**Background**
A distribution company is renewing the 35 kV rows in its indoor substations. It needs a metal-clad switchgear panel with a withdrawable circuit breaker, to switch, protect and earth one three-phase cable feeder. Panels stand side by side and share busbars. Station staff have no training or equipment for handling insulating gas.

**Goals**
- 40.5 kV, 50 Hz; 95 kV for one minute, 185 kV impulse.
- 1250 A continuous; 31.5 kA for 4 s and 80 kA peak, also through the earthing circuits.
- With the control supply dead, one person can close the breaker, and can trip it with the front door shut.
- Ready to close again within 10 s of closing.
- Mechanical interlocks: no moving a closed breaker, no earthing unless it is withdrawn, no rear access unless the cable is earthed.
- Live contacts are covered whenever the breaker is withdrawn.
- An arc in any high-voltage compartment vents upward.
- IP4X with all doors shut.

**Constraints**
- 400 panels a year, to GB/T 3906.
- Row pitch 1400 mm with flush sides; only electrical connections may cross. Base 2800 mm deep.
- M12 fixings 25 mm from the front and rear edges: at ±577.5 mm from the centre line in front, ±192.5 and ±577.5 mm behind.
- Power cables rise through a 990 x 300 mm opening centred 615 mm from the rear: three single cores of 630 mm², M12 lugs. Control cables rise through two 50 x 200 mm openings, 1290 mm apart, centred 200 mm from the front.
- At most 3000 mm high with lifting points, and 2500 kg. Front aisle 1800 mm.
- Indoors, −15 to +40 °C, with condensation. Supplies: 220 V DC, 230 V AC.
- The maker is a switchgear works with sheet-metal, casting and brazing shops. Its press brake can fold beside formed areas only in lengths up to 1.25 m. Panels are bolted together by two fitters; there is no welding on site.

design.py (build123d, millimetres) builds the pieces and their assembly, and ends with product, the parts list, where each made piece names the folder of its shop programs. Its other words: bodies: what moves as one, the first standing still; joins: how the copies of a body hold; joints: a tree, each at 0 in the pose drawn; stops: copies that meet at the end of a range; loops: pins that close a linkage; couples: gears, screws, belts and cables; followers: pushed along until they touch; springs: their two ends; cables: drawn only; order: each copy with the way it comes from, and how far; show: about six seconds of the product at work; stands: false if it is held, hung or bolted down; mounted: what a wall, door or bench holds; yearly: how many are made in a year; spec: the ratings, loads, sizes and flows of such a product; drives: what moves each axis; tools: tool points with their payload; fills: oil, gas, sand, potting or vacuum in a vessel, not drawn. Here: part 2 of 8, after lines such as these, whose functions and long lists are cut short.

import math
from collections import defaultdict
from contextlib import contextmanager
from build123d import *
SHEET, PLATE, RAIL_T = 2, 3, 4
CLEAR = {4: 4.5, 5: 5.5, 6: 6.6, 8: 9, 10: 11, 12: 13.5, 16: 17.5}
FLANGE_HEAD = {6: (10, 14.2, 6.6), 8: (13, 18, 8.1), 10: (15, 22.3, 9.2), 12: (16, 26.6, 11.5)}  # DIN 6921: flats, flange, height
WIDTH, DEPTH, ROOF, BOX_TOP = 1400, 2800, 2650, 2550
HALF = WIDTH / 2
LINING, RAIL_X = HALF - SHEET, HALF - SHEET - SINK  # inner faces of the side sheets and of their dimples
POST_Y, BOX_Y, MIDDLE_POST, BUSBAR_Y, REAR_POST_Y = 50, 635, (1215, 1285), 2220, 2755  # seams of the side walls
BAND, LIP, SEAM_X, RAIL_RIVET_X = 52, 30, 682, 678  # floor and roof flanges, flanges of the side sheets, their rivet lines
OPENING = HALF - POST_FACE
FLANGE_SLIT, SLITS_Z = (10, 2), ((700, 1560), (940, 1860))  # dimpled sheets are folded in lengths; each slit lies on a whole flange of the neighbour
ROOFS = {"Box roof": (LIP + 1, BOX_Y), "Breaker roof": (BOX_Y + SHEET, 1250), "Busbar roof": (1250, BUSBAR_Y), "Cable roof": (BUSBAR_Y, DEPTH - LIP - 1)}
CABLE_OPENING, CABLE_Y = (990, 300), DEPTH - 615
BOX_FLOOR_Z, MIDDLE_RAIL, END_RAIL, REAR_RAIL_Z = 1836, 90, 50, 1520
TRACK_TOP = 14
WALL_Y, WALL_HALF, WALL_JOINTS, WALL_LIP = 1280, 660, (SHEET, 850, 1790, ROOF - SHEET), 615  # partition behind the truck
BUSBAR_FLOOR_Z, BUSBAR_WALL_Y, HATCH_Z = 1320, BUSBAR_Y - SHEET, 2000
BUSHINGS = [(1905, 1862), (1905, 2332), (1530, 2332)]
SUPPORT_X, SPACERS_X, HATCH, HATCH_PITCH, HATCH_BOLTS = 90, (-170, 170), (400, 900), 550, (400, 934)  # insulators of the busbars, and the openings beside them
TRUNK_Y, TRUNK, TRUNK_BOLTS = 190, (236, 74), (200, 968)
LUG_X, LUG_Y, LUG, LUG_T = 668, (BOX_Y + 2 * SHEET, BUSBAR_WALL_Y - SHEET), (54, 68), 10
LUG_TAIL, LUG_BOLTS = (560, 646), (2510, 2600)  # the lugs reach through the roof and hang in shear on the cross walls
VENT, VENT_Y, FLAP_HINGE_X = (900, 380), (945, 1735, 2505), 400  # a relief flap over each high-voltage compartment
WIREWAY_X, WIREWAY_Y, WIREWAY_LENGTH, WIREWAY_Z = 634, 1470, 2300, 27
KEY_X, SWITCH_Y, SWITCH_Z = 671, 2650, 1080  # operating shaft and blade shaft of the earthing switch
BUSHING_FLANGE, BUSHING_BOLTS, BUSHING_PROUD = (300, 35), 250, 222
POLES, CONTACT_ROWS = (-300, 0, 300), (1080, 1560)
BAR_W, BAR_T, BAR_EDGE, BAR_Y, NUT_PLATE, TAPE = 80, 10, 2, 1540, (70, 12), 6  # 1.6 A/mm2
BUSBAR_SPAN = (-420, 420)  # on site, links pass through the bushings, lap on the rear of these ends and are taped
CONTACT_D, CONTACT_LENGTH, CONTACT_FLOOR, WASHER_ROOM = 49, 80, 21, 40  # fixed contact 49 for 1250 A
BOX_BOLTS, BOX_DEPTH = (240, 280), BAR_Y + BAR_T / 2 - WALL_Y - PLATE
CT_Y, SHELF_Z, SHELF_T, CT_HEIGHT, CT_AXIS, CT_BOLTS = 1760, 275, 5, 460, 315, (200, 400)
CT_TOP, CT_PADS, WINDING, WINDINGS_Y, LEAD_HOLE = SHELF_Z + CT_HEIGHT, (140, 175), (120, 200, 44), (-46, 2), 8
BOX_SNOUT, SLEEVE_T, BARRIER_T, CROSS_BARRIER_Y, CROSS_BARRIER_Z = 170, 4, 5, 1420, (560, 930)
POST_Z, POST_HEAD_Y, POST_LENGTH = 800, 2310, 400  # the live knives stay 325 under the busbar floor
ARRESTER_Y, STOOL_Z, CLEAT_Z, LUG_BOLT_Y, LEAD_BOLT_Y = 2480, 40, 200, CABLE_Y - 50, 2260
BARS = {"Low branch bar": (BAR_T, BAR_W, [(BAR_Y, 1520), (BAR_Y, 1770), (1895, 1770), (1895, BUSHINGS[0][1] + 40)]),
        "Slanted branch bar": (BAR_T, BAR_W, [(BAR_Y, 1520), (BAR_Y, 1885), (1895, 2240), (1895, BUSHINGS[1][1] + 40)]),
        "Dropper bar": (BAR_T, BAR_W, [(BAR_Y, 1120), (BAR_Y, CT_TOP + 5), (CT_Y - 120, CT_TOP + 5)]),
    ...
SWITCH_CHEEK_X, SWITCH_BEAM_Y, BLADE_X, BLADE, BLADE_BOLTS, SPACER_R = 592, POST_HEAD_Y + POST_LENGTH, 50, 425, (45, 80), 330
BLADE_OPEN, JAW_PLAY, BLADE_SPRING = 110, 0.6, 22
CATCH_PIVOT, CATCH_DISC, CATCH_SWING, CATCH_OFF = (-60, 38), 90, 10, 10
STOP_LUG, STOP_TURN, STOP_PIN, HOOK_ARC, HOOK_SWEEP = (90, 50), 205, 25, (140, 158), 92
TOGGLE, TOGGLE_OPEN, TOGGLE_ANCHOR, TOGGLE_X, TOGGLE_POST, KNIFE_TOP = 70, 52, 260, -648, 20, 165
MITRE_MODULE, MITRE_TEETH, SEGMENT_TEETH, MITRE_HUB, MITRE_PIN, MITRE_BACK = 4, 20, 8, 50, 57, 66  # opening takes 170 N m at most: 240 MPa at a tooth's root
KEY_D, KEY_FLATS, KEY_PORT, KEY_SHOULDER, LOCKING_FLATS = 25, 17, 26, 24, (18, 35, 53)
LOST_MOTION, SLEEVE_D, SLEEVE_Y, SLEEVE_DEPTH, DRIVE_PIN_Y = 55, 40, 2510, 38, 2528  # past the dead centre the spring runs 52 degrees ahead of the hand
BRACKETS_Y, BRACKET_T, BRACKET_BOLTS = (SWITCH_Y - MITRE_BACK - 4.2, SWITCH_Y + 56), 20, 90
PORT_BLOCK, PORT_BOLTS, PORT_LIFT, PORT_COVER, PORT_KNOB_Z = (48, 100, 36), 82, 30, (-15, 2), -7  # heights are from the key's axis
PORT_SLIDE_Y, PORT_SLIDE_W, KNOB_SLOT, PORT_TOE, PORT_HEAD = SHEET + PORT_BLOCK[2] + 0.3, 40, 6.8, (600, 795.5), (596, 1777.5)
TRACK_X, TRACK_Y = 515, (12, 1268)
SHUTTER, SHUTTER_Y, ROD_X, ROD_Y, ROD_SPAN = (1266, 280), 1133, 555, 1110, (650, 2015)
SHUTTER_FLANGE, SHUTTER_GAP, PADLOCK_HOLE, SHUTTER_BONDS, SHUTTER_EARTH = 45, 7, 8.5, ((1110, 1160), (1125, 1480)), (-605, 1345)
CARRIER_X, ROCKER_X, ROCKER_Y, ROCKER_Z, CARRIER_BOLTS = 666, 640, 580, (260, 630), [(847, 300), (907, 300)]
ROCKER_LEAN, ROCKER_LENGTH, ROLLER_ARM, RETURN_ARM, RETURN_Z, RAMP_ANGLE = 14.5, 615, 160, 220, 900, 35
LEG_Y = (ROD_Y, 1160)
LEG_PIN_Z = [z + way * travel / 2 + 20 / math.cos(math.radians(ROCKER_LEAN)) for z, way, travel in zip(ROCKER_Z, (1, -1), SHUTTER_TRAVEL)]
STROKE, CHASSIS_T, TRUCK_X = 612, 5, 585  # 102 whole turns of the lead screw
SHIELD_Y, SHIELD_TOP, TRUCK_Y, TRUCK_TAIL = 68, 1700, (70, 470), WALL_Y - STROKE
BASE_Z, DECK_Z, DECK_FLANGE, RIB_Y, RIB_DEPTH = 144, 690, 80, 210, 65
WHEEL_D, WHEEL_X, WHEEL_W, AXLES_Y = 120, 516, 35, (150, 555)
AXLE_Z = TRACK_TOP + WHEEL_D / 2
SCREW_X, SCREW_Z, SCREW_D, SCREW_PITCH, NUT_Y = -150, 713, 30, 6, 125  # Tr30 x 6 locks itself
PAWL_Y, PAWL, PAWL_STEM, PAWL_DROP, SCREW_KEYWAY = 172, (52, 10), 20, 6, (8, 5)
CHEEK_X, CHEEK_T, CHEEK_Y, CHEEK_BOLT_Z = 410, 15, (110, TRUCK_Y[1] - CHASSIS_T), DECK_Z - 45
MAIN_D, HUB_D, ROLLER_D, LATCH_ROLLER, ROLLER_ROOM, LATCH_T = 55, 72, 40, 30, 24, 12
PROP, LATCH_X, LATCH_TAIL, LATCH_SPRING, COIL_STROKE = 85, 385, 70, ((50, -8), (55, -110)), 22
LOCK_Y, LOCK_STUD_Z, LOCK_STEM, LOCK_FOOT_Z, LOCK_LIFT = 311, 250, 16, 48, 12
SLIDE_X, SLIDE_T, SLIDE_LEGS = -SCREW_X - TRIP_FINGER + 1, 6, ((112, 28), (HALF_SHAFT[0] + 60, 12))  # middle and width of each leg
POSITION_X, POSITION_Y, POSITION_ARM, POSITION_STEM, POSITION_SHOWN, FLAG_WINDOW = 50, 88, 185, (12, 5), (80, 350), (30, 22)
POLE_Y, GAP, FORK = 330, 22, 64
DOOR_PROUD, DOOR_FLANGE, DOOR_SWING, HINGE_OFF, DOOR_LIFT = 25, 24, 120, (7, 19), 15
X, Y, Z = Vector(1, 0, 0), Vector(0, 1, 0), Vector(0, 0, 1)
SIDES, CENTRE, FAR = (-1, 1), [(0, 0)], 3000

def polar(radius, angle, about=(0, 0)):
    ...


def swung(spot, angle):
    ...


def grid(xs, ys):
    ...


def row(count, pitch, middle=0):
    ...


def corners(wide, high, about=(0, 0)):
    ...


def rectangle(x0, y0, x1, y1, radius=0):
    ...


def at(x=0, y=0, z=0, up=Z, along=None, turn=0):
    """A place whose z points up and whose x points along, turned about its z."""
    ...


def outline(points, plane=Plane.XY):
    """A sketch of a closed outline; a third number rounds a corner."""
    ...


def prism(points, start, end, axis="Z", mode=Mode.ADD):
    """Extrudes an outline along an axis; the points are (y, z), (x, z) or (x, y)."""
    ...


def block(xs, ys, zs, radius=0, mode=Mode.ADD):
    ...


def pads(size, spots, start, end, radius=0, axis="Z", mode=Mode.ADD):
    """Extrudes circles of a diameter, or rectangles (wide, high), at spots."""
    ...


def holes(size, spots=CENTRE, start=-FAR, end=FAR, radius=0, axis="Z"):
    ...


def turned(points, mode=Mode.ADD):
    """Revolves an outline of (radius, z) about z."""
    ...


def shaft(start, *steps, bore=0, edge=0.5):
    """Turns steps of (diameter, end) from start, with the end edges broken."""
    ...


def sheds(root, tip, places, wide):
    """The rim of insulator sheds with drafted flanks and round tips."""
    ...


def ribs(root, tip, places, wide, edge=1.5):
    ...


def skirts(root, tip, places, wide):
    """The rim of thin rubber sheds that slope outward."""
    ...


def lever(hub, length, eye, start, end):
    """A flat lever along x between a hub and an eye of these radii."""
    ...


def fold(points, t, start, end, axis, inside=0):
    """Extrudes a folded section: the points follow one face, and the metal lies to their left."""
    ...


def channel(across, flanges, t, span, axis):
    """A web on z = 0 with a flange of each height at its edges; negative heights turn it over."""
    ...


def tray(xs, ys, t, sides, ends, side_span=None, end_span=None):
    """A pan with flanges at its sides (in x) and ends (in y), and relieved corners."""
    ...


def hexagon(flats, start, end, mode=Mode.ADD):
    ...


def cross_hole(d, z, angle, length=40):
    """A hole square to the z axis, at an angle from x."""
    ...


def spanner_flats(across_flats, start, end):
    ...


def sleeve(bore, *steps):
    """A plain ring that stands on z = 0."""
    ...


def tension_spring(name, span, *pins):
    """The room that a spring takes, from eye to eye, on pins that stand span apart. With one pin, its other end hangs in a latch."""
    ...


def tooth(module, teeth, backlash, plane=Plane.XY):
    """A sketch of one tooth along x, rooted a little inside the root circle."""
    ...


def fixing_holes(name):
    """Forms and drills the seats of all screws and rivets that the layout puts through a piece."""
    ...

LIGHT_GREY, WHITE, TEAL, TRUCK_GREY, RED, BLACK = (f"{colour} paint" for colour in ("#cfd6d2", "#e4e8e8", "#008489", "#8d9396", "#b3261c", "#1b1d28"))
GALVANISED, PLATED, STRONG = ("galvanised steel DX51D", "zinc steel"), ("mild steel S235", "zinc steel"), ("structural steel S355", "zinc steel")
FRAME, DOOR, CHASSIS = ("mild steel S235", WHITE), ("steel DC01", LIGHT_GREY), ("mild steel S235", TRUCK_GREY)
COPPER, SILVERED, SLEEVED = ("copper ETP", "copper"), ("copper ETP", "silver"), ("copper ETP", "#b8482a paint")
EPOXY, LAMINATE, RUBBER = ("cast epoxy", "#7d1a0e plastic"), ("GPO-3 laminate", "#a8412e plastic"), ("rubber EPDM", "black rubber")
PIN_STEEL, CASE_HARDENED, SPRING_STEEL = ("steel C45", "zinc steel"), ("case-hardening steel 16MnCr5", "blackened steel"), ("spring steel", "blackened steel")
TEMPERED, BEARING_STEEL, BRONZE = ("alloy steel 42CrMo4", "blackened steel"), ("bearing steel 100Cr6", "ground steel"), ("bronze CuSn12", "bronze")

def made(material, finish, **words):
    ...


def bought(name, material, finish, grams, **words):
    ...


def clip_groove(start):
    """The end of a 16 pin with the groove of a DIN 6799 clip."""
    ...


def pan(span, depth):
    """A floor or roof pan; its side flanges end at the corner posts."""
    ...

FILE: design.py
@made(*GALVANISED)
def make_floor_hanger():  # carries the busbar floor on the side wall
    with BuildPart() as hanger:
        channel((0, 200), (34, 0), SHEET, (-105, 105), "X")
        fixing_holes("Floor hanger")
    return hanger.part


def cross_wall(bottom, depth, lap=0):
    """A wall that is riveted to the side sheets and carries the roof."""
    tray((-LINING, LINING), (bottom, ROOF - SHEET), SHEET, (depth, depth), (0, depth), (bottom + lap, ROOF - BAND - 5), row(2, 2 * LUG_TAIL[0] - 10))
    block(row(2, 2 * LUG_TAIL[1]), (bottom, ROOF - SHEET - 5), (0, math.copysign(SHEET, depth)))


@made(*GALVANISED)
def make_busbar_wall():
    with BuildPart() as wall:
        cross_wall(BUSBAR_FLOOR_Z - LIP, 36, lap=LIP + SHEET)
        holes(HATCH, grid(row(2, HATCH_PITCH, SUPPORT_X), [HATCH_Z]), radius=20)
        fixing_holes("Busbar wall")
    return wall.part


@made(*GALVANISED)
def make_busbar_hatch():  # opens the busbar joints to the rear
    with BuildPart() as hatch:
        tray(row(2, HATCH[0] + 70), row(2, HATCH[1] + 70), SHEET, (16, 16), (16, 16))
        fixing_holes("Busbar hatch")
    return hatch.part


@made(*GALVANISED)
def make_hatch_strip():  # spot-welded behind the wall, it takes the hatches' screws
    with BuildPart() as strip:
        pads((HATCH_PITCH + HATCH_BOLTS[0] + 50, 25), CENTRE, 0, RAIL_T, 3)
        fixing_holes("Hatch strip")
    return strip.part


@made(*GALVANISED)
def make_busbar_post():  # backs the wall behind the busbar insulators
    with BuildPart() as post:
        channel((-35, 35), (35, 35), RAIL_T, (BUSBAR_FLOOR_Z + 10, ROOF - 10), "Y")
        fixing_holes("Busbar post")
    return post.part


@made(*GALVANISED)
def make_box_wall():
    with BuildPart() as wall:
        cross_wall(1695, -36)
        holes((1240, 200), [(0, 1695)], radius=10)  # the truck passes below
        fixing_holes("Box wall")
    return wall.part


@made(*GALVANISED)
def make_box_floor():
    with BuildPart() as floor:
        tray((-LINING, LINING), (4, BOX_Y + SHEET), SHEET, (-34, -34), (0, -34), (POST_Y + 5, BOX_Y - 5), (-WALL_LIP, WALL_LIP))
        fixing_holes("Box floor")
    return floor.part


@made(*GALVANISED)
def make_wall_stiffener():
    with BuildPart() as stiffener:
        channel((-60, 60), (13, 13), SHEET, (215, ROOF - BAND - 10), "Y")
        holes(14, [(30, 265), (-30, 265)])
        fixing_holes("Wall stiffener")
    return stiffener.part


@made(*GALVANISED)
def make_wire_trunk():  # takes the control cables from the floor to the instrument box
    half, deep = TRUNK[0] / 2, TRUNK[1]
    with BuildPart() as trunk:
        fold([(half - 45, 0), (half, 0), (half, deep), (-half, deep), (-half, 0), (45 - half, 0)], SHEET, BAND + 8, BOX_FLOOR_Z - 36, "Y")
        holes((2 * TRUNK[0], 30), [(0, SWITCH_Z)], -1, 36)
        holes(FLANGE_SLIT, grid((-half, half), [SWITCH_Z]))
        fixing_holes("Wire trunk")
    return trunk.part


@made(*GALVANISED)
def make_wireway():  # closes a duct along the sill for the secondary leads
    with BuildPart() as cover:
        fold([(-22, 0), (SHEET, 0), (SHEET, BAND - 2 * SHEET), (27.5, BAND - 2 * SHEET)], SHEET, -WIREWAY_LENGTH / 2, WIREWAY_LENGTH / 2, "Y")
        fixing_holes("Wireway")
    return cover.part


@made("aluminium 5052-H32", "aluminium")
def make_gland_plate():
    with BuildPart() as plate:
        pads((CABLE_OPENING[0] + 70, CABLE_OPENING[1] + 70), CENTRE, 0, PLATE, 6)
        holes(90, grid(POLES, [0]))
        fixing_holes("Gland plate")
    return plate.part


@bought("stepped rubber grommet 90 for a 56 core", *RUBBER, 110)
def make_floor_grommet():
    with BuildPart() as grommet:
        turned([(40, -2), (49, -2), (49, 0), (45, 0), (45, PLATE), (52, PLATE), (52, 7), (32, 45), (28, 45), (28, 40), (40, 10)])
    return grommet.part


@made(*GALVANISED)
def make_box_roof():
    with BuildPart() as roof:
        pan(ROOFS["Box roof"], -BAND)
        fixing_holes("Box roof")
    return roof.part


def vented_roof(name, vent_y, lug_y=None):
    pan(ROOFS[name], -BAND)
    if lug_y:
        holes((LUG_TAIL[1] - LUG_TAIL[0] + 2, 2 * LUG_T + 1), grid(row(2, sum(LUG_TAIL)), [lug_y]))
    holes(VENT, [(0, vent_y)])
    fixing_holes(name)


@made(*GALVANISED)
def make_breaker_roof():
    with BuildPart() as roof:
        vented_roof("Breaker roof", VENT_Y[0], LUG_Y[0])
    return roof.part


@made(*GALVANISED)
def make_busbar_roof():
    with BuildPart() as roof:
        vented_roof("Busbar roof", VENT_Y[1], LUG_Y[1])
    return roof.part


@made(*GALVANISED)
def make_cable_roof():
    with BuildPart() as roof:
        vented_roof("Cable roof", VENT_Y[2])
    return roof.part


@made(*GALVANISED)
def make_relief_flap():
    with BuildPart() as flap:
        tray(row(2, VENT[0] + 60), row(2, VENT[1] + 60), SHEET, (12, 12), (20, 0))
        fixing_holes("Relief flap")
    return flap.part


@bought("barbed nylon push pin 6 x 8", "PA6", "white plastic", 0.5)  # lets go under arc pressure
def make_shear_pin():
    with BuildPart() as pin:
        shaft(-8, (6.08, 0), (12, 2))
    return pin.part


@made(*STRONG)
def make_lifting_lug():
    (inner, outer), top, foot = row(2, LUG[0], LUG_X), ROOF + LUG[1], LUG_BOLTS[0] - 25
    with BuildPart() as lug:
        prism([(LUG_TAIL[0], foot, 15), (LUG_TAIL[1], foot, 15), (LUG_TAIL[1], ROOF + 1), (outer, ROOF + 1), (outer, top, 10), (inner, top, 10),
               (inner - 12, ROOF + 28, 20), (LUG_TAIL[0], ROOF + 4, 3)], *row(2, LUG_T))
        holes(30, [(LUG_X, top - 28)])
        fixing_holes("Lifting lug")
    return lug.part


@made(*GALVANISED)
def make_duct_cover():
    with BuildPart() as cover:
        channel((-30, BOX_Y + SHEET), (0, -LIP), SHEET, (-OPENING, OPENING), "X")
        block((-HALF, HALF), (-30, BOX_Y - 3), (-SHEET, 0))
        fixing_holes("Duct cover")
    return cover.part


@made("steel DC01", TEAL)
def make_header():
    with BuildPart() as header:
        channel((0, ROOF - BOX_TOP - SHEET), (-66, -28), SHEET, (-HALF, HALF), "X")
        fixing_holes("Header")
    return header.part


# ---------------------------------------------------------------- Main circuit

BUSHING_INSERTS = [at(x, y, 0, -Z) for x, y in corners(BUSHING_BOLTS, BUSHING_BOLTS)]


@made(*EPOXY)
def make_wall_bushing():
    side, thick = BUSHING_FLANGE
    with BuildPart() as bushing:
        pads((side, side), CENTRE, 0, thick, 10)
        fillet(bushing.edges().group_by(Axis.Z)[-1], 4)
        turned([(0, -180), (97, -180, 6), *sheds(98, 115, row(4, 36, -95), 15), (98, -18, 4), (114, -8), (114, thick), (124, thick),
                *sheds(124, 132, row(4, 19, 79), 12), (124, 118, 2), (110, 121, 2), *sheds(110, 133, row(3, 31, 168), 18), (98, 212, 2), (97, BUSHING_PROUD, 5), (0, BUSHING_PROUD)])
        turned([(0, 10), (76, 10, 8), (82, BUSHING_PROUD), (0, BUSHING_PROUD)], Mode.SUBTRACT)
        turned([(0, -10), (76, -10, 8), (82, -180), (0, -180)], Mode.SUBTRACT)
        holes((BAR_T + 4, BAR_W + 4), [(BAR_T, 0)])  # the web carries the coated link to the next panel
        insert_pockets(12, BUSHING_INSERTS)
    return bushing.part


def bar_end(end, way):
    """The four holes of a bar end 80."""
    return grid((end + 20 * way, end + 60 * way), (-20, 20))


@made(*SLEEVED)
def make_main_busbar():
    with BuildPart() as bar:
        pads((BAR_W, BAR_T), CENTRE, *BUSBAR_SPAN, BAR_EDGE, "X")
        holes(CLEAR[12], bar_end(BUSBAR_SPAN[0], 1) + bar_end(BUSBAR_SPAN[1], -1))
        fixing_holes("Main busbar")
    return bar.part


@made(*STRONG)
def make_nut_plate():  # spreads the force of a busbar joint's four bolts
    with BuildPart() as plate:
        pads((NUT_PLATE[0],) * 2, CENTRE, 0, NUT_PLATE[1], 10)
        fixing_holes("Nut plate")
    return plate.part


SUPPORT_LENGTH, SPACER_LENGTH = BUSBAR_WALL_Y - SHEET - BUSHINGS[0][0] - BAR_T / 2, BUSHINGS[1][0] - BUSHINGS[2][0] - BAR_T


def end_inserts(length):
    return [at(up=-Z), at(z=length)]


def standoff(length):
    turned([(0, 0), (30, 0, 3), *ribs(30, 66, row(9, (length - 80) / 8, length / 2), 12), (30, length, 3), (0, length)])
    insert_pockets(12, end_inserts(length))


@made(*EPOXY)
def make_busbar_insulator():
    with BuildPart() as post:
        standoff(SUPPORT_LENGTH)
    return post.part


@made(*EPOXY)
def make_phase_spacer():
    with BuildPart() as post:
        standoff(SPACER_LENGTH)
    return post.part


EPR_TAPE, SHRINK_SLEEVE = "self-amalgamating EPR tape 40.5 kV, wound 6 thick over mastic", "adhesive-lined heat-shrink busbar sleeve 40.5 kV, wall 4"


@bought(EPR_TAPE, RUBBER[0], SLEEVED[1], 330)
def make_joint_taping():
    with BuildPart() as taping:
        block((-48, 48), (-60, 46), (-17 - TAPE, 28 + TAPE))
        fillet(taping.edges(), TAPE)
        holes((NUT_PLATE[0] + 2,) * 2, CENTRE, -17, 28, 4)
        holes((BAR_W, BAR_T), axis="X")
        block(row(2, BAR_W), (-60, BAR_W / 2), (BAR_T / 2, 1.5 * BAR_T), mode=Mode.SUBTRACT)
    return taping.part


@bought(f"{EPR_TAPE}, for a dropper", RUBBER[0], SLEEVED[1], 560)
def make_dropper_taping():  # from the contact box over the bolts and the transformer's pad
    front, rear, top, resin, end = BAR_Y - BAR_T / 2 - TAPE, BAR_Y + BAR_T / 2 + TAPE, CONTACT_ROWS[0] - BOX_SNOUT, CT_TOP - 2, CT_Y - 100
    heads, bar = CT_TOP + BAR_T + 12, make_dropper_bar()
    with BuildPart() as taping:
        prism([(front, top), (front, CT_TOP - TAPE, 18), (CT_Y - 211, CT_TOP - TAPE), (CT_Y - 211, resin), (end, resin), (end, heads + TAPE, 8), (rear, heads + TAPE, 6), (rear, top)],
              *row(2, BAR_W + 2 * TAPE), "X")
        add(bar, mode=Mode.SUBTRACT)
        block(row(2, BAR_W + 1), (CT_Y - 196, end - TAPE), (resin, CT_TOP + 1), mode=Mode.SUBTRACT)
        block(row(2, 31), (CT_Y - CT_PADS[1] - 16, CT_Y - CT_PADS[0] + 16), (resin, heads), mode=Mode.SUBTRACT)
    return taping.part


@bought("push-on busbar end boot 40.5 kV for 80 x 10", RUBBER[0], SLEEVED[1], 110)
def make_end_boot():
    with BuildPart() as boot:
        pads((BAR_W + 12, BAR_T + 12), CENTRE, -71, 6, 8, "X")
        holes((BAR_W - 0.2, BAR_T - 0.2), CENTRE, -71, 0, BAR_EDGE, "X")
    return boot.part


@bought("push-on insulating cap 40.5 kV for a bolt head of 16 flats", RUBBER[0], SLEEVED[1], 22)
def make_insulating_cap():
    flats, flange, high = FLANGE_HEAD[12]
    with BuildPart() as cap:
        turned([(0, 0), (20, 0), (20, 20, 10), (0, 20)])
        holes(flange - 0.8, CENTRE, 0, 2.6)
        hexagon(flats, 0, high + 0.5, Mode.SUBTRACT)
    return cap.part


def along_bar(line, t, wide, skin=0, mode=Mode.ADD):
    """Sweeps a bar's section, grown by a skin, along its centre line."""
    with BuildLine(Plane.YZ) as path:
        FilletPolyline(*line, radius=2 * t) if len(line) > 2 else Line(*line)
    heading, x, y = Vector(0, *line[1]) - Vector(0, *line[0]), wide / 2 + skin, t / 2 + skin
    sweep(outline(rectangle(-x, -y, x, y, BAR_EDGE + skin), Plane((0, *line[0]), X, heading)), path.wire(), mode=mode)


def bent_bar(name):
    t, wide, line = BARS[name]
    along_bar(line, t, wide)
    fixing_holes(name)


def branch_sleeve(bends, bushing):
    """It covers a branch bar from the contact box to the taping of its busbar joint."""
    line = [(BAR_Y, CONTACT_ROWS[1] + BOX_SNOUT + 1), *bends]
    line.append((line[-1][0], bushing[1] - 60))
    along_bar(line, BAR_T, BAR_W, SLEEVE_T)
    along_bar(line, BAR_T, BAR_W, mode=Mode.SUBTRACT)


@bought(f"{SHRINK_SLEEVE}, 410 long", RUBBER[0], SLEEVED[1], 370)
def make_low_branch_sleeve():
    with BuildPart() as tube:
        branch_sleeve(BARS["Low branch bar"][2][1:-1], BUSHINGS[0])
    return tube.part


@bought(f"{SHRINK_SLEEVE}, 690 long", RUBBER[0], SLEEVED[1], 620)
def make_slanted_branch_sleeve():
    with BuildPart() as tube:
        branch_sleeve(BARS["Slanted branch bar"][2][1:-1], BUSHINGS[1])
    return tube.part


@bought(f"{SHRINK_SLEEVE}, 540 long", RUBBER[0], SLEEVED[1], 490)
def make_straight_branch_sleeve():
    with BuildPart() as tube:
        branch_sleeve([], BUSHINGS[2])
    return tube.part


@made(*SLEEVED)
def make_low_branch_bar():
    with BuildPart() as bar:
        bent_bar("Low branch bar")
    return bar.part


@made(*SLEEVED)
def make_slanted_branch_bar():
    with BuildPart() as bar:
        bent_bar("Slanted branch bar")
    return bar.part


@made(*SLEEVED)
def make_straight_branch_bar():
    with BuildPart() as bar:
        pads((BAR_W, BAR_T), [(0, BAR_Y)], CONTACT_ROWS[1] - 40, BUSHINGS[2][1] + 40, BAR_EDGE)
        fixing_holes("Straight branch bar")
    return bar.part


@made(*SLEEVED)
def make_dropper_bar():
    with BuildPart() as bar:
        bent_bar("Dropper bar")
    return bar.part


@made(*SLEEVED)
def make_feeder_bar():
    with BuildPart() as bar:
        bent_bar("Feeder bar")
    return bar.part


@made(*SILVERED)
def make_primary_bar():
    with BuildPart() as bar:
        bent_bar("Primary bar")
    return bar.part


@made(*COPPER)
def make_earth_strip():
    with BuildPart() as bar:
        bent_bar("Earth strip")
    return bar.part


@made(*COPPER)
def make_earth_stool():
    with BuildPart() as bar:
        bent_bar("Earth stool")
    return bar.part


@made(*SILVERED)
def make_earth_rail():  # carries the truck's shoe, which so stays above the treads of its wheels
    with BuildPart() as bar:
        block((-25, 25), (270, 1090), (0, BAR_T))
        fixing_holes("Earth rail")
    return bar.part


@made(*COPPER)
def make_earth_bar():
    with BuildPart() as bar:
        pads((1380, 60), CENTRE, -BAR_T / 2, BAR_T / 2)
        holes(CLEAR[12], [(side * x, 0) for side in SIDES for x in (630, 670)])  # bar end 60
        fixing_holes("Earth bar")
    return bar.part


CONTACT_INSERT = [at(z=BOX_DEPTH, up=-Z)]


@made(*EPOXY)
def make_contact_box():
    mouth = SHUTTER_Y + SHUTTER_GAP - WALL_Y - PLATE  # no finger passes between the spout and its shutter
    with BuildPart() as box:
        turned([(0, mouth), (115, mouth, 7), (115, 30), (110, 34), *sheds(108, 130, (65, 105, 145), 14), (106, 170, 20), (82, 215, 20), (82, BOX_DEPTH + 22, 15),
                (34, BOX_DEPTH + 22, 5), (30, BOX_DEPTH + 46, 10), (0, BOX_DEPTH + 46)])
        pads((BOX_BOLTS[0] + 44, BOX_BOLTS[1] + 44), CENTRE, 0, 30, 20)
        pads((120, 46), [(0, BOX_DEPTH - 7)], 0, BOX_SNOUT, 16, "Y")
        turned([(0, mouth), (99, mouth), (90, 160, 20), (64, 205, 20), (63, BOX_DEPTH, 5), (0, BOX_DEPTH)], Mode.SUBTRACT)
        holes((BAR_W + 4, 14), [(0, BOX_DEPTH - 7)], 0, FAR, 1, "Y")
        insert_pockets(16, CONTACT_INSERT)
        fixing_holes("Contact box")
    return box.part


@made(*SILVERED)
def make_fixed_contact():
    r = CONTACT_D / 2
    with BuildPart() as contact:
        turned([(CLEAR[16] / 2, 0), (r, 0), (r, CONTACT_LENGTH, 4), (WASHER_ROOM / 2, CONTACT_LENGTH), (WASHER_ROOM / 2, CONTACT_FLOOR), (CLEAR[16] / 2, CONTACT_FLOOR)])
    return contact.part


@made("grain-oriented electrical steel", "dark grey paint")
def make_ring_core():
    return sleeve(WINDING[0] + 10, (WINDING[1] - 10, WINDING[2] - 10))


@made("copper winding", "copper")  # 250 turns: 1250 / 5 A
def make_secondary_winding():
    bore, outside, wide = WINDING
    with BuildPart() as winding:
        turned(rectangle(bore / 2, 0, outside / 2, wide))
        chamfer(winding.edges().filter_by(GeomType.CIRCLE), 3)
        turned(rectangle(bore / 2 + 5, 5, outside / 2 - 5, wide - 5), Mode.SUBTRACT)
        holes(3 * LEAD_HOLE, [(0, wide / 2)], bore / 2 + 10, outside, axis="Y")  # the leads leave between the first and the last turn
    return winding.part


@made(*EPOXY)
def make_transformer_body():
    _, outside, wide = WINDING
    bar, core, winding = make_primary_bar(), make_ring_core(), make_secondary_winding()
    with BuildPart() as resin:
        pads((CT_BOLTS[0] + 44, CT_BOLTS[1] + 44), CENTRE, 0, 25, 15)
        pads((150, 340), CENTRE, 25, 240, 30)
        for z in row(4, 40, 135):
            pads((200, 390), CENTRE, z - 5, z + 5, 50)
        prism([(-170, 240), (170, 240), (170, 380, 20), (210, 420, 10), (210, CT_HEIGHT - 2, 6), (-210, CT_HEIGHT - 2, 6), (-210, 420, 10), (-170, 380, 20)], -55, 55, "X")
        pads(outside + 36, [(0, CT_AXIS)], -66, 66, axis="Y")
        holes((100, 290), CENTRE, 0, 180, 20)
        holes((70, 36), grid([0], (-127, 127)), 180, 400, 12)
        holes(LEAD_HOLE, [(0, y + wide / 2) for y in WINDINGS_Y], 180, CT_AXIS - outside / 2 + 10)
        for insert in [bar] + [at(0, y + step, CT_AXIS, Y) * ring for y in WINDINGS_Y for step, ring in ((5, core), (0, winding))]:
            add(insert, mode=Mode.SUBTRACT)
        holes(14, [(0, side * y) for side in SIDES for y in CT_PADS], CT_HEIGHT - 24, CT_HEIGHT)
        fixing_holes("Transformer body")
    return resin.part


@made(*PLATED)
def make_transformer_shelf():
    with BuildPart() as shelf:
        tray((-RAIL_X, RAIL_X), (-235, 235), SHELF_T, (-50, -50), (SHEET - SHELF_Z, -60), end_span=(-560, 560))
        holes(40, grid(POLES, [0]))
        fixing_holes("Transformer shelf")
    return shelf.part


@made(*GALVANISED)
def make_cable_support():
    with BuildPart() as support:
        channel((0, 125), (CLEAT_Z + 35, 0), PLATE, (-450, 450), "X")
        fixing_holes("Cable support")
    return support.part


@made(*GALVANISED)
def make_arrester_stool():
    top = STOOL_Z - SHEET - PLATE
    with BuildPart() as stool:
        fold([(-95, 0), (-55, 0), (-55, top), (55, top), (55, 0), (95, 0)], PLATE, -400, 400, "X")
        fixing_holes("Arrester stool")
    return stool.part


@bought("zinc-oxide surge arrester 51 kV 5 kA, polymer housed, with a moulded-in insulated line lead", "silicone", "#8a8f94 plastic", 9500)
def make_surge_arrester():
    with BuildPart() as arrester:
        turned([(0, 0), (45, 0), (45, 30), (38, 32), *skirts(38, 68, row(10, 44, 260), 10), (38, 488), (45, 490), (45, 520, 12), (16, 524, 4), (12, 545), (0, 545)])
        fixing_holes("Surge arrester")
    return arrester.part


@bought("slit cable cleat 56, single M10 fixing", "PA6-GF30", "black plastic", 330)
def make_cable_cleat():
    with BuildPart() as cleat:
        prism([(-14, -56, 3), (14, -56, 3), (14, -36, 3), (40, -36, 22), (40, 60, 4), (-40, 60, 4), (-40, -36, 22), (-14, -36, 3)], -22, 22)
        holes(56)
        holes((3, 40), [(0, -40)])
        fixing_holes("Cable cleat")
    return cleat.part


@bought("indoor termination 35 kV on a 630 mm2 core, angle lug M12", "silicone", "#9c3020 plastic", 8200)
def make_feeder_termination():
    with BuildPart() as end:
        turned([(0, 0), (28, 0), (28, 260), (36, 280), (36, 340), *skirts(32, 56, row(6, 48, 500), 10), (32, 650), (20, 665), (20, CT_TOP - 5), (0, CT_TOP - 5)])
        block((-25, 25), (-75, 22), (CT_TOP - 10, CT_TOP), 8)
        fixing_holes("Feeder termination")
    return end.part


@made(*GALVANISED)
def make_barrier_angle():
    with BuildPart() as angle:
        channel((0, 34), (-50, 0), SHEET, (-220, 220), "Y")
        fixing_holes("Barrier angle")
    return angle.part


@made(*LAMINATE)
def make_phase_barrier():  # from the contact boxes to the earthing knives
    with BuildPart() as barrier:
        prism([(1330, 480, 20), (2520, 480, 20), (2520, 1280, 20), (2170, 1280, 10), (2170, 1312, 10), (1330, 1312, 10)], 0, BARRIER_T)
        block((CROSS_BARRIER_Y - 0.1, CROSS_BARRIER_Y + BARRIER_T + 0.1), (CROSS_BARRIER_Z[0] - 2.5, CROSS_BARRIER_Z[1] + 2.5), (0, BARRIER_T), 2.5, Mode.SUBTRACT)
        fixing_holes("Phase barrier")
    return barrier.part


@made(*LAMINATE)
def make_cross_barrier():  # stands between the droppers and the partition
    with BuildPart() as barrier:
        block((-560, 560), CROSS_BARRIER_Z, (0, BARRIER_T), 20)
    return barrier.part


@made(*LAMINATE)
def make_side_barrier():
    with BuildPart() as barrier:
        block((1600, 2212), (640, 1270), (0, 5), 20)
        fixing_holes("Side barrier")
    return barrier.part


@bought("finned anti-condensation heater 230 V 100 W with thermostat and thermal fuse", "aluminium", "aluminium", 420)
def make_heater():
    with BuildPart() as heater:
        pads((190, 90), CENTRE, 0, 4, 4)
        pads((140, 90), CENTRE, 4, 10)
        pads((3, 90), grid(row(9, 17), [0]), 10, 34)
        fixing_holes("Heater")
    return heater.part


# ---------------------------------------------------------------- Earthing switch

@made(*PLATED)
def make_switch_beam():
    with BuildPart() as beam:
        channel((-60, 60), (-37, -37), RAIL_T, (-668, 668), "X")
        holes(20, grid(POLES, [0]))
        fixing_holes("Switch beam")
    return beam.part


@made(*PLATED)
def make_beam_foot():
    with BuildPart() as foot:
        pads((80, 210), CENTRE, 0, 6, 4)
        fixing_holes("Beam foot")
    return foot.part


BLADE_STOPS = [swung((STOP_LUG[0] - 18, way * (STOP_LUG[1] + STOP_PIN) / 2), STOP_TURN + end) for way, end in zip(SIDES, (0, 90))]


@made(*PLATED)
def make_switch_cheek():
    back, beam = SWITCH_BEAM_Y - SWITCH_Y, POST_Z - SWITCH_Z
    with BuildPart() as plate:
        prism([(-25, beam - 70, 15), (36, beam - 70, 15), (36, -130, 20), (94, -70, 20), (94, 30, 20), (-108, 130, 15), (-152, 74, 15), (-105, -20, 20)], 0, 8)
        channel((0, back), (0, 66), 8, (beam - 50, beam + 50), "Y")
        holes(38)
        holes(STOP_PIN + 0.2, BLADE_STOPS)
        holes(TOGGLE_POST + 0.2, [(0, -TOGGLE_ANCHOR)])
        holes(12.2, [CATCH_PIVOT])
        fixing_holes("Switch cheek")
    return plate.part


@made(*PLATED)
def make_shaft_bracket():
    with BuildPart() as bracket:
        prism([(SWITCH_CHEEK_X + 8 - KEY_X, -25), (22, -25, 12), (22, 25, 12), (SWITCH_CHEEK_X + 8 - KEY_X, 25)], 0, 8)
        holes(25)
    return bracket.part


@made(*PLATED)
def make_gear_bracket():
    """It takes the thrust and the torque of the mitre gears, and is bolted to the side wall."""
    root, ear, crest, half = SWITCH_CHEEK_X + 8 - KEY_X, RAIL_X - KEY_X, LINING - 1 - KEY_X, BRACKET_BOLTS / 2 + 15
    rim = [(root, half, 0), (ear, half, 3), (ear, 24, 6), (crest, 12, 6)]
    with BuildPart() as bracket:
        prism(rim + [(x, -z, r) for x, z, r in rim[::-1]], 0, BRACKET_T)
        holes(38)
        fixing_holes("Gear bracket")
    return bracket.part


@bought("oiled bronze collar bush 30/38, 20 long", "sintered bronze", "bronze", 72)
def make_large_bush():
    return sleeve(30, (46, 4), (38.03, 20))


@bought("oiled bronze collar bush 20/25, 15 long", "sintered bronze", "bronze", 24)
def make_small_bush():
    return sleeve(20, (30, 3), (25.03, 15))


SEGMENT_TURNS = row(2, 180 / MITRE_TEETH, 135)  # half a tooth apart


def blade_shaft_blank():
    inner = SWITCH_CHEEK_X - 8.2
    with BuildPart() as spindle:
        shaft(-624, (24.98, -604.2), (29.95, -inner), (35, inner), (29.95, KEY_X - 31))
    return spindle.part


@made(*STRONG)
def make_blade_shaft():
    blank = blade_shaft_blank()
    with BuildPart() as spindle:
        add(blank)
        cross_hole(10, KEY_X - MITRE_PIN, SEGMENT_TURNS[0] - 90)
        cross_hole(8, -611.7, TOGGLE_OPEN + 90)
    return spindle.part


@made(*PLATED)
def make_blade_arm():
    with BuildPart() as arm:
        lever(28, BLADE_BOLTS[1], 18, 0, 8)
        holes(35.2)
        fixing_holes("Blade arm")
    return arm.part


@made(*SILVERED)
def make_earthing_blade():
    with BuildPart() as blade:
        prism([(28, -20, 4), (BLADE, -20, 15), (BLADE, 20, 15), (28, 20, 4)], 0, 6)
        holes(14.5, [(SPACER_R, 0)])
        fixing_holes("Earthing blade")
    return blade.part


@made("brass C360", "brass")
def make_blade_spacer():
    """Its collar is thinner than the knife; the sprung blade floats on its neck, and a fault current pinches the pair tighter."""
    with BuildPart() as spacer:
        shaft(0, (22, 8 - JAW_PLAY), (14, 14 + BLADE_SPRING), bore=CLEAR[10], edge=0.3)
    return spacer.part

@made(*SPRING_STEEL)  # 205 N on the blades
def make_blade_spring():
    return sleeve(15, (20, BLADE_SPRING))


def knife_blank():
    with BuildPart() as knife:
        fold([(0, -94), (0, 4), (-65, 4)], 8, -35, 35, "Y")
        prism([(-65, 0), (-22, 0), (-22, KNIFE_TOP, 12), (-65, KNIFE_TOP, 12)], -4, 4)
        fixing_holes("Earthing contact")
    return knife.part


@made(*SILVERED)
def make_earthing_contact():
    blank = knife_blank()
    with BuildPart() as knife:
        add(blank)
        for side in SIDES:
            prism([(KNIFE_TOP + 1, side), (KNIFE_TOP + 1, 5 * side), (KNIFE_TOP - 3, 5 * side)], -75, 0, "X", Mode.SUBTRACT)
    return knife.part


POST_INSERTS = [at(x, 0, z, up) for z, up in ((0, -Z), (POST_LENGTH, Z)) for x in (-24, 24)]


def capacitor_rod(mode=Mode.ADD):
    turned([(0, 0), (2, 0), (2, 60), (12, 60, 3), (12, POST_LENGTH - 60, 3), (2, POST_LENGTH - 60), (2, POST_LENGTH), (0, POST_LENGTH)], mode)


@made(*EPOXY)
def make_post_insulator():
    with BuildPart() as post:
        turned([(0, 0), (52, 0, 3), (52, 30, 5), (42, 38, 3), *ribs(42, 68, row(9, 37, POST_LENGTH / 2 + 3), 13), (42, POST_LENGTH, 4), (0, POST_LENGTH)])
        capacitor_rod(Mode.SUBTRACT)
        insert_pockets(10, POST_INSERTS)
    return post.part


@bought("ceramic capacitor rod 40.5 kV 20 pF with end leads", "ceramic", "white", 420)
def make_sensing_capacitor():
    with BuildPart() as rod:
        capacitor_rod()
    return rod.part


@made(*PLATED)
def make_toggle_crank():
    with BuildPart() as crank:
        lever(22.5, TOGGLE, 20, 0, 15)
        holes(25)
        holes(8, [(0, 7.5)], axis="Y")
        holes(TOGGLE_POST + 0.2, [(TOGGLE, 0)])
    return crank.part


@made(*STRONG)
def make_stop_pin():
    with BuildPart() as pin:
        shaft(0, (STOP_PIN, CATCH_OFF + 18))
    return pin.part


@made(*STRONG)
def make_spring_post():
    with BuildPart() as post:
        shaft(0, (TOGGLE_POST, 39), (16, 48.5), (TOGGLE_POST, 51.5), (16, 60.5), (TOGGLE_POST, 72))  # one neck takes the eye on the crank, the other on the cheek
    return post.part


@made(*SPRING_STEEL)  # 1840 N at the dead centre; it throws the blades shut with 35 J, of which the jaws take 10
def make_toggle_spring():
    return tension_spring("Toggle spring", math.dist((0, -TOGGLE_ANCHOR), polar(TOGGLE, TOGGLE_OPEN)), TOGGLE_POST, TOGGLE_POST)


@bought("mitre gear segment module 4, 8 of 20 teeth, bore 30, hardened", "steel C45", "blackened steel", 440)
def make_mitre_gear():
    """The apex of the pitch cone is the origin; the teeth are those of the back cone, drawn in toward it."""
    r, inner = MITRE_MODULE * MITRE_TEETH / 2, 0.68
    root, pitch = 1.25 * MITRE_MODULE / math.sqrt(2), 360 / MITRE_TEETH
    heel = tooth(MITRE_MODULE, MITRE_TEETH * math.sqrt(2), 0.2, Plane((0, 0, 2 * r), (1, 0, -1), (1, 0, 1))).face()
    one = Solid.make_loft([heel.outer_wire(), scale(heel, inner, about=(0, 0, 0)).face().outer_wire()], ruled=True)
    with BuildPart() as gear:
        turned([(15, inner * (r + root) + 1), (inner * (r - root) - 1, inner * (r + root) + 1), (inner * (r - root), inner * (r + root)), (r - root, r + root),
                (32, 2 * r - 32), (15, 2 * r - 32)])
        prism([(0, 0), *(polar(3 * r, angle) for angle in row(3, (SEGMENT_TEETH + 0.2) * pitch / 2))], 0, MITRE_BACK, mode=Mode.INTERSECT)
        turned([(15, inner * (r + root) + 1), (MITRE_HUB / 2 - 2, inner * (r + root) + 1), (MITRE_HUB / 2, inner * (r + root) + 3), (MITRE_HUB / 2, MITRE_BACK), (15, MITRE_BACK)])
        add([one.rotate(Axis.Z, angle) for angle in row(SEGMENT_TEETH, pitch)])
        holes(10, [(0, MITRE_PIN)], axis="Y")
    return gear.part


@made("alloy steel 42CrMo4", "zinc steel")
def make_earthing_shaft():
    """Its flats line up with the port slide's slot only when the key has drawn the blades right open."""
    with BuildPart() as spindle:
        shaft(KEY_SHOULDER, (KEY_D - 0.1, SLEEVE_Y + SLEEVE_DEPTH - 2), edge=0)
        hexagon(KEY_FLATS, 7, KEY_SHOULDER)
        spanner_flats(*LOCKING_FLATS)
        holes(10, [(0, DRIVE_PIN_Y)], axis="Y")
    return spindle.part


def stub_blank():
    with BuildPart() as stub:
        shaft(0, (SLEEVE_D, BRACKETS_Y[0] - BRACKET_T - 0.2 - SLEEVE_Y), (29.95, SWITCH_Y - 31 - SLEEVE_Y), (19.95, BRACKETS_Y[1] + 4 - SLEEVE_Y))
    return stub.part


@made(*TEMPERED)
def make_gear_stub():
    """The earthing shaft's pin drives it by the ends of the two slots in its sleeve."""
    blank, pin = stub_blank(), DRIVE_PIN_Y - SLEEVE_Y
    with BuildPart() as stub:
        add(blank)
        holes(KEY_D, CENTRE, 0, SLEEVE_DEPTH)
        for angle in row(2, LOST_MOTION):
            cross_hole(10.2, pin, angle, 2 * SLEEVE_D)
        holes((22, 12), [(0, pin)], radius=6, axis="X")
        cross_hole(10, SWITCH_Y - MITRE_PIN - SLEEVE_Y, LOST_MOTION / 2 - SEGMENT_TURNS[1])
    return stub.part


@made("acetal (POM)", "white plastic")
def make_shaft_bearing():
    """The lip on its back guides the port slide, whose cover runs between the ends of the recess in its face."""
    wide, high, deep = PORT_BLOCK
    with BuildPart() as bearing:
        pads((wide, high), CENTRE, 0, deep)
        block((PORT_SLIDE_W / 2 + 0.3, wide / 2), row(2, high), (-4, 0))
        block(row(2, 2 * wide), (PORT_COVER[0], PORT_COVER[1] + PORT_LIFT), (deep - PLATE - 0.6, deep), mode=Mode.SUBTRACT)
        holes(KEY_D + 0.2)
        holes(KEY_PORT, CENTRE, deep + SHEET - KEY_SHOULDER, deep)
        fixing_holes("Shaft bearing")
    return bearing.part


@made(*PLATED)
def make_port_slide():
    """Its weight keeps it over the key port and on the earthing shaft's flats. Off the test position the service lock bars its head.

    Lifted by its knob, it frees the key, and its toe tips the crank guard; the turned shaft then holds it up."""
    half, (toe_x, toe), (head_x, head) = PORT_SLIDE_W / 2, *((x - KEY_X, z - SWITCH_Z) for x, z in (PORT_TOE, PORT_HEAD))
    back, front, side = -PLATE, PORT_SLIDE_Y - SHEET - 0.3, -PORT_BLOCK[0] / 2 - 2 * PLATE
    with BuildPart() as slide:
        prism([(half, toe - 24, 5), (half, head, 5), (head_x, head, 3), (head_x, head - 30, 3), (-half, head - 30, 5), (-half, toe, 3), (toe_x, toe, 1), (toe_x, toe - 24, 3)], back, 0)
        fold([(KEY_PORT / 2 + 2, front), (side, front), (side, back), (0, back)], PLATE, *PORT_COVER, "Y")
        block(row(2, LOCKING_FLATS[0] + 1), (-PORT_LIFT, KEY_PORT / 2 + 1), (back, 0), 2, Mode.SUBTRACT)
        holes(KEY_PORT, [(0, -PORT_LIFT)], back, 0)
        holes(6, [(0, PORT_KNOB_Z)], 1, FAR)
    return slide.part


@made("steel DC01", "#e3c414 paint")
def make_earthing_port_plate():
    with BuildPart() as plate:
        pads((38, 104), CENTRE, 0, SHEET, 3)
        holes(KEY_PORT)
        holes((KNOB_SLOT, PORT_LIFT + 9), [(0, PORT_KNOB_Z + PORT_LIFT / 2)], radius=KNOB_SLOT / 2)  # for the port slide's knob
        fixing_holes("Earthing port plate")
    return plate.part


@made(*PLATED)
def make_door_hook():
    """Its arc runs in the rear door's staple, and leaves it only when the blades lie on their knives."""
    inner, outer = HOOK_ARC
    with BuildPart() as hook:
        prism([(0, 0), polar(2 * outer, -HOOK_SWEEP), (2 * outer, -2 * outer), (2 * outer, 16), (0, 16)], 0, 6)
        holes(2 * inner)
        prism([(28, -16, 3), (100, -16, 5), (110, -8, 5), (outer, -8), (outer, 16), (28, 16, 3)], 0, 6)
        pads(2 * outer, CENTRE, 0, 6, mode=Mode.INTERSECT)
        fixing_holes("Door hook")
    return hook.part


@made(*PLATED)
def make_catch_disc():
    """Its lug stops the blade shaft at both ends of the stroke."""
    with BuildPart() as disc:
        pads(CATCH_DISC, CENTRE, 0, 8)
        prism([(*swung((x, y), STOP_TURN), r) for x, y, r in rectangle(0, -STOP_LUG[1] / 2, STOP_LUG[0], STOP_LUG[1] / 2, 5)], 0, 8)
        holes(35.2)
        holes((22, 15), [(CATCH_DISC / 2, 0)])
    return disc.part


@made(*PLATED)
def make_door_catch():
    """A shut rear door holds it up by its tail; with the door open its nose lies in the disc, and the earth can't be taken off."""
    nose, tip, tail = -CATCH_PIVOT[0], CATCH_DISC / 2 + 1 - CATCH_PIVOT[1], DEPTH + DOOR_PROUD - SHEET - SWITCH_Y - CATCH_PIVOT[0]
    with BuildPart() as catch:
        prism([(8, -10), (nose - 10, 24, 4), (nose - 5, 24), (nose - 5, tip, 1), (nose + 5, tip, 1), (nose + 5, 24), (nose + 20, 24, 10), (tail - 6, 133), (tail - 16, 147),
               (nose, 46, 30), (-8, 10)], 0, 8)
        pads(22, [(tail - 11, 140)], 0, 8)
        pads(30, CENTRE, 0, 8)
        holes(16.2)
    return catch.part


@made(*PLATED)
def make_catch_stud():
    with BuildPart() as stud:
        shaft(-RAIL_T, (12, 0), (22, CATCH_OFF - 0.15), (15.95, CATCH_OFF + 8.1), *clip_groove(CATCH_OFF + 8.1))
    return stud.part


# ---------------------------------------------------------------- Tracks and shutters

@made(*PLATED)
def make_track():
    with BuildPart() as track:
        block((0, 25), row(2, TRACK_Y[1] - TRACK_Y[0]), (0, TRACK_TOP - SHEET))
    return track.part


@made(*PLATED)
def make_track_guide():
    with BuildPart() as guide:
        channel((-48, 0), (0, 30), RAIL_T, row(2, TRACK_Y[1] - TRACK_Y[0] - 40), "Y")
        fixing_holes("Track guide")
    return guide.part


@made(*PLATED)
def make_lock_rail():
    """Its ridge lifts the lock rod everywhere between test and service."""
    low, high = LOCK_FOOT_Z - SHEET - 2, LOCK_FOOT_Z - SHEET + LOCK_LIFT
    with BuildPart() as rail:
        channel((-2, 44), (high, 0), RAIL_T, (-60, STROKE + 60), "Y")
        for end, way in ((0, 1), (STROKE, -1)):
            prism([(end - 70 * way, low), (end, low), (end + 48 * way, 2 * high - low), (end - 70 * way, 2 * high - low)], -5, 5, "X", Mode.SUBTRACT)
        fixing_holes("Lock rail")
    return rail.part


ROCKER_STOPS = [polar(20, way * (ROCKER_LEAN + 90), polar(330, way * ROCKER_LEAN, (ROCKER_Y, z))) for way, z in zip((1, -1), ROCKER_Z)]
RETURN_EYE = polar(RETURN_ARM, ROCKER_LEAN, (ROCKER_Y, ROCKER_Z[0]))


@made(*PLATED)
def make_rocker_carrier():  # stands on the sill
    with BuildPart() as carrier:
        prism([(545, BAND), (935, BAND), (935, 560, 20), (820, RETURN_Z + 20, 20), (545, RETURN_Z + 20, 20)], 0, RAIL_T)
        holes((130, 520), [(695, 410)], radius=30)
        holes(20.2, grid([ROCKER_Y], ROCKER_Z))
        holes(10.2, [*ROCKER_STOPS, (RETURN_EYE[0], RETURN_Z)])
        fixing_holes("Rocker carrier")
    return carrier.part


@made(*PLATED)
def make_carrier_spacer():
    with BuildPart() as spacer:
        shaft(0, (20, RAIL_X - CARRIER_X - RAIL_T), bore=CLEAR[8])
    return spacer.part


@made(*PLATED)
def make_rocker_pivot():
    with BuildPart() as pivot:
        shaft(-RAIL_T, (20, 0), (30, 3.8), (15.95, CARRIER_X - ROCKER_X + 0.1), *clip_groove(CARRIER_X - ROCKER_X + 0.1))
    return pivot.part


@made(*PLATED)
def make_return_pin():
    with BuildPart() as pin:
        shaft(0, (10, 12), (7, 16), (10, 30))
    return pin.part


@made(*PLATED)
def make_rocker_pin():
    with BuildPart() as pin:
        shaft(0, (10, 14), (7, 18), (10, 24))
    return pin.part


@made("spring steel", "zinc steel")
def make_return_spring():
    return tension_spring("Return spring", RETURN_Z - RETURN_EYE[1], 10, 10)


@made(*PLATED)
def make_rocker():
    with BuildPart() as rocker:
        lever(15, ROCKER_LENGTH, 15, -3, 3)
        pads(44, CENTRE, -3, 3)
        holes(24.2)
        holes(12.2, [(ROLLER_ARM, 0)])
        holes(10.2, [(RETURN_ARM, 0)])
    return rocker.part


@made(*PLATED)
def make_rocker_hub():
    with BuildPart() as hub:
        shaft(0, (24, 6), (30, 22), bore=16)
    return hub.part


@made(*PLATED)
def make_roller_stud():
    with BuildPart() as stud:
        shaft(-6, (12, 0), (22, 24.8), (15.95, 39.1), *clip_groove(39.1))
    return stud.part


@made(*PIN_STEEL)
def make_shutter_roller():
    with BuildPart() as roller:
        shaft(0, (ROLLER_D, 14), bore=16)
    return roller.part


@made("mild steel S235", RED)
def make_shutter():
    with BuildPart() as shutter:
        channel(row(2, SHUTTER[1]), (SHUTTER_FLANGE,) * 2, SHEET, row(2, SHUTTER[0]), "X")
        holes(18, grid(row(2, 2 * ROD_X), [SHUTTER_Y - ROD_Y]), axis="Y")
    return shutter.part


@made("mild steel S235", RED)
def make_lower_leg():
    with BuildPart() as leg:
        block((SHUTTER_Y - SHUTTER_FLANGE, SHUTTER_Y), (LEG_PIN_Z[0] - 15, CONTACT_ROWS[0] + 100), (0, 6), 4)
        holes(10, [(LEG_Y[0], LEG_PIN_Z[0])])
        fixing_holes("Lower leg")
    return leg.part


@made("mild steel S235", RED)
def make_upper_leg():
    y, top, foot = LEG_Y[1], CONTACT_ROWS[1] + 60, LEG_PIN_Z[1] - 15
    with BuildPart() as leg:
        prism([(SHUTTER_Y - SHUTTER_FLANGE, top), (SHUTTER_Y - SHUTTER_FLANGE, top - 180), (y - 15, top - 180, 10), (y - 15, foot, 4), (y + 15, foot, 4), (y + 15, top - 80, 20)], 0, 6)
        holes(10, [(y, LEG_PIN_Z[1])])
        fixing_holes("Upper leg")
    return leg.part


@bought("acetal clip-in collar bush 16/18, 12 long", "acetal", "white plastic", 1.3)
def make_shutter_bush():
    with BuildPart() as bush:
        turned([(8.1, 0), (12, 0), (12, 1), (8.85, 1), (8.85, SHEET + 1.2), (9.35, SHEET + 1.2), (8.85, SHEET + 4), (8.85, 12), (8.1, 12)])
    return bush.part


PADLOCKS = [z + way * (SHUTTER[1] / 2 + 12) - ROD_SPAN[0] for z, way in zip(CONTACT_ROWS, SIDES)]


@made(*PIN_STEEL)
def make_guide_rod():
    """With the truck out, a padlock through one of its cross holes locks each shutter shut."""
    with BuildPart() as rod:
        pads(16, CENTRE, 0, ROD_SPAN[1] - ROD_SPAN[0])
        holes(PADLOCK_HOLE, grid([0], PADLOCKS), axis="X")
        fixing_holes("Guide rod")
    return rod.part


@made(*PLATED)
def make_rod_bracket():
    with BuildPart() as bracket:
        channel((-85, 0), (0, WALL_Y - ROD_Y + 16), 5, (-18, 18), "X")
        fixing_holes("Rod bracket")
    return bracket.part


# ---------------------------------------------------------------- Truck and racking

def guide_slot(section, spot):
    holes(grown(section, 0.3), [spot])


@made(*CHASSIS)
def make_truck_base():
    with BuildPart() as base:
        channel(TRUCK_Y, (-50, -50), CHASSIS_T, (-TRUCK_X, TRUCK_X), "X")
        guide_slot((LATCH_T, LOCK_STEM), (LATCH_X, LOCK_Y))
        for y, wide in SLIDE_LEGS:
            guide_slot((SLIDE_T, wide), (SLIDE_X, y))
        guide_slot(POSITION_STEM, (POSITION_X, POSITION_Y))
        fixing_holes("Truck base")
    return base.part


@made(*CHASSIS)
def make_truck_side():
    front, rear = TRUCK_Y
    with BuildPart() as side:
        prism([(front, 40, 10), (TRUCK_TAIL, 40, 10), (TRUCK_TAIL, 640, 10), (rear, 640, 10), (rear, 1190, 10), (front + 60, 1190, 40),
               (front + 60, SHIELD_TOP - 10, 10), (front, SHIELD_TOP - 10)], 0, CHASSIS_T)
        holes((260, 260), [(280, 890)], radius=30)
        holes(25.2, grid(AXLES_Y, [AXLE_Z]))
        fixing_holes("Truck side")
    return side.part


@made(*CHASSIS)
def make_shutter_ramp():
    """The lower ramp as it stands; its flank drives a shutter roller 80 aside."""
    nose, lift = TRUCK_TAIL - 3, 86
    heel = nose - lift / math.tan(math.radians(RAMP_ANGLE))
    with BuildPart() as ramp:
        prism([(100, 0, 4), (heel, 0, 60), (nose, lift, 4), (nose, lift + 14, 4), (nose - 30, lift + 14, 4), (heel - 10, 28, 30), (100, 28, 4)], -10, 10)
    return ramp.part


@made(*CHASSIS)
def make_truck_deck():
    with BuildPart() as deck:
        tray((-TRUCK_X, TRUCK_X), TRUCK_Y, CHASSIS_T, (-50, -50), (-DECK_FLANGE, -DECK_FLANGE))
        holes(25, grid(POLES, [POLE_Y]))
        guide_slot(PAWL, (SCREW_X, PAWL_Y))
        guide_slot((SLIDE_T, SLIDE_LEGS[0][1]), (SLIDE_X, SLIDE_LEGS[0][0]))
        guide_slot(POSITION_STEM, (POSITION_X, POSITION_Y))
        fixing_holes("Truck deck")
    return deck.part


@made(*CHASSIS)
def make_deck_rib():
    with BuildPart() as rib:
        channel((PAWL_Y - 20, RIB_Y), (0, RIB_DEPTH), CHASSIS_T, row(2, 2 * CHEEK_X - 6), "X")
        guide_slot((PAWL_STEM, PAWL[1]), (SCREW_X, PAWL_Y))
    return rib.part


@made(*GALVANISED)
def make_truck_back():
    with BuildPart() as back:
        block((-500, 500), (BASE_Z - 50, DECK_Z - 10), (0, SHEET), 5)
        holes(22, grid(row(2, 2 * CHEEK_X + CHEEK_T), [CHEEK_BOLT_Z]))
        fixing_holes("Truck back")
    return back.part
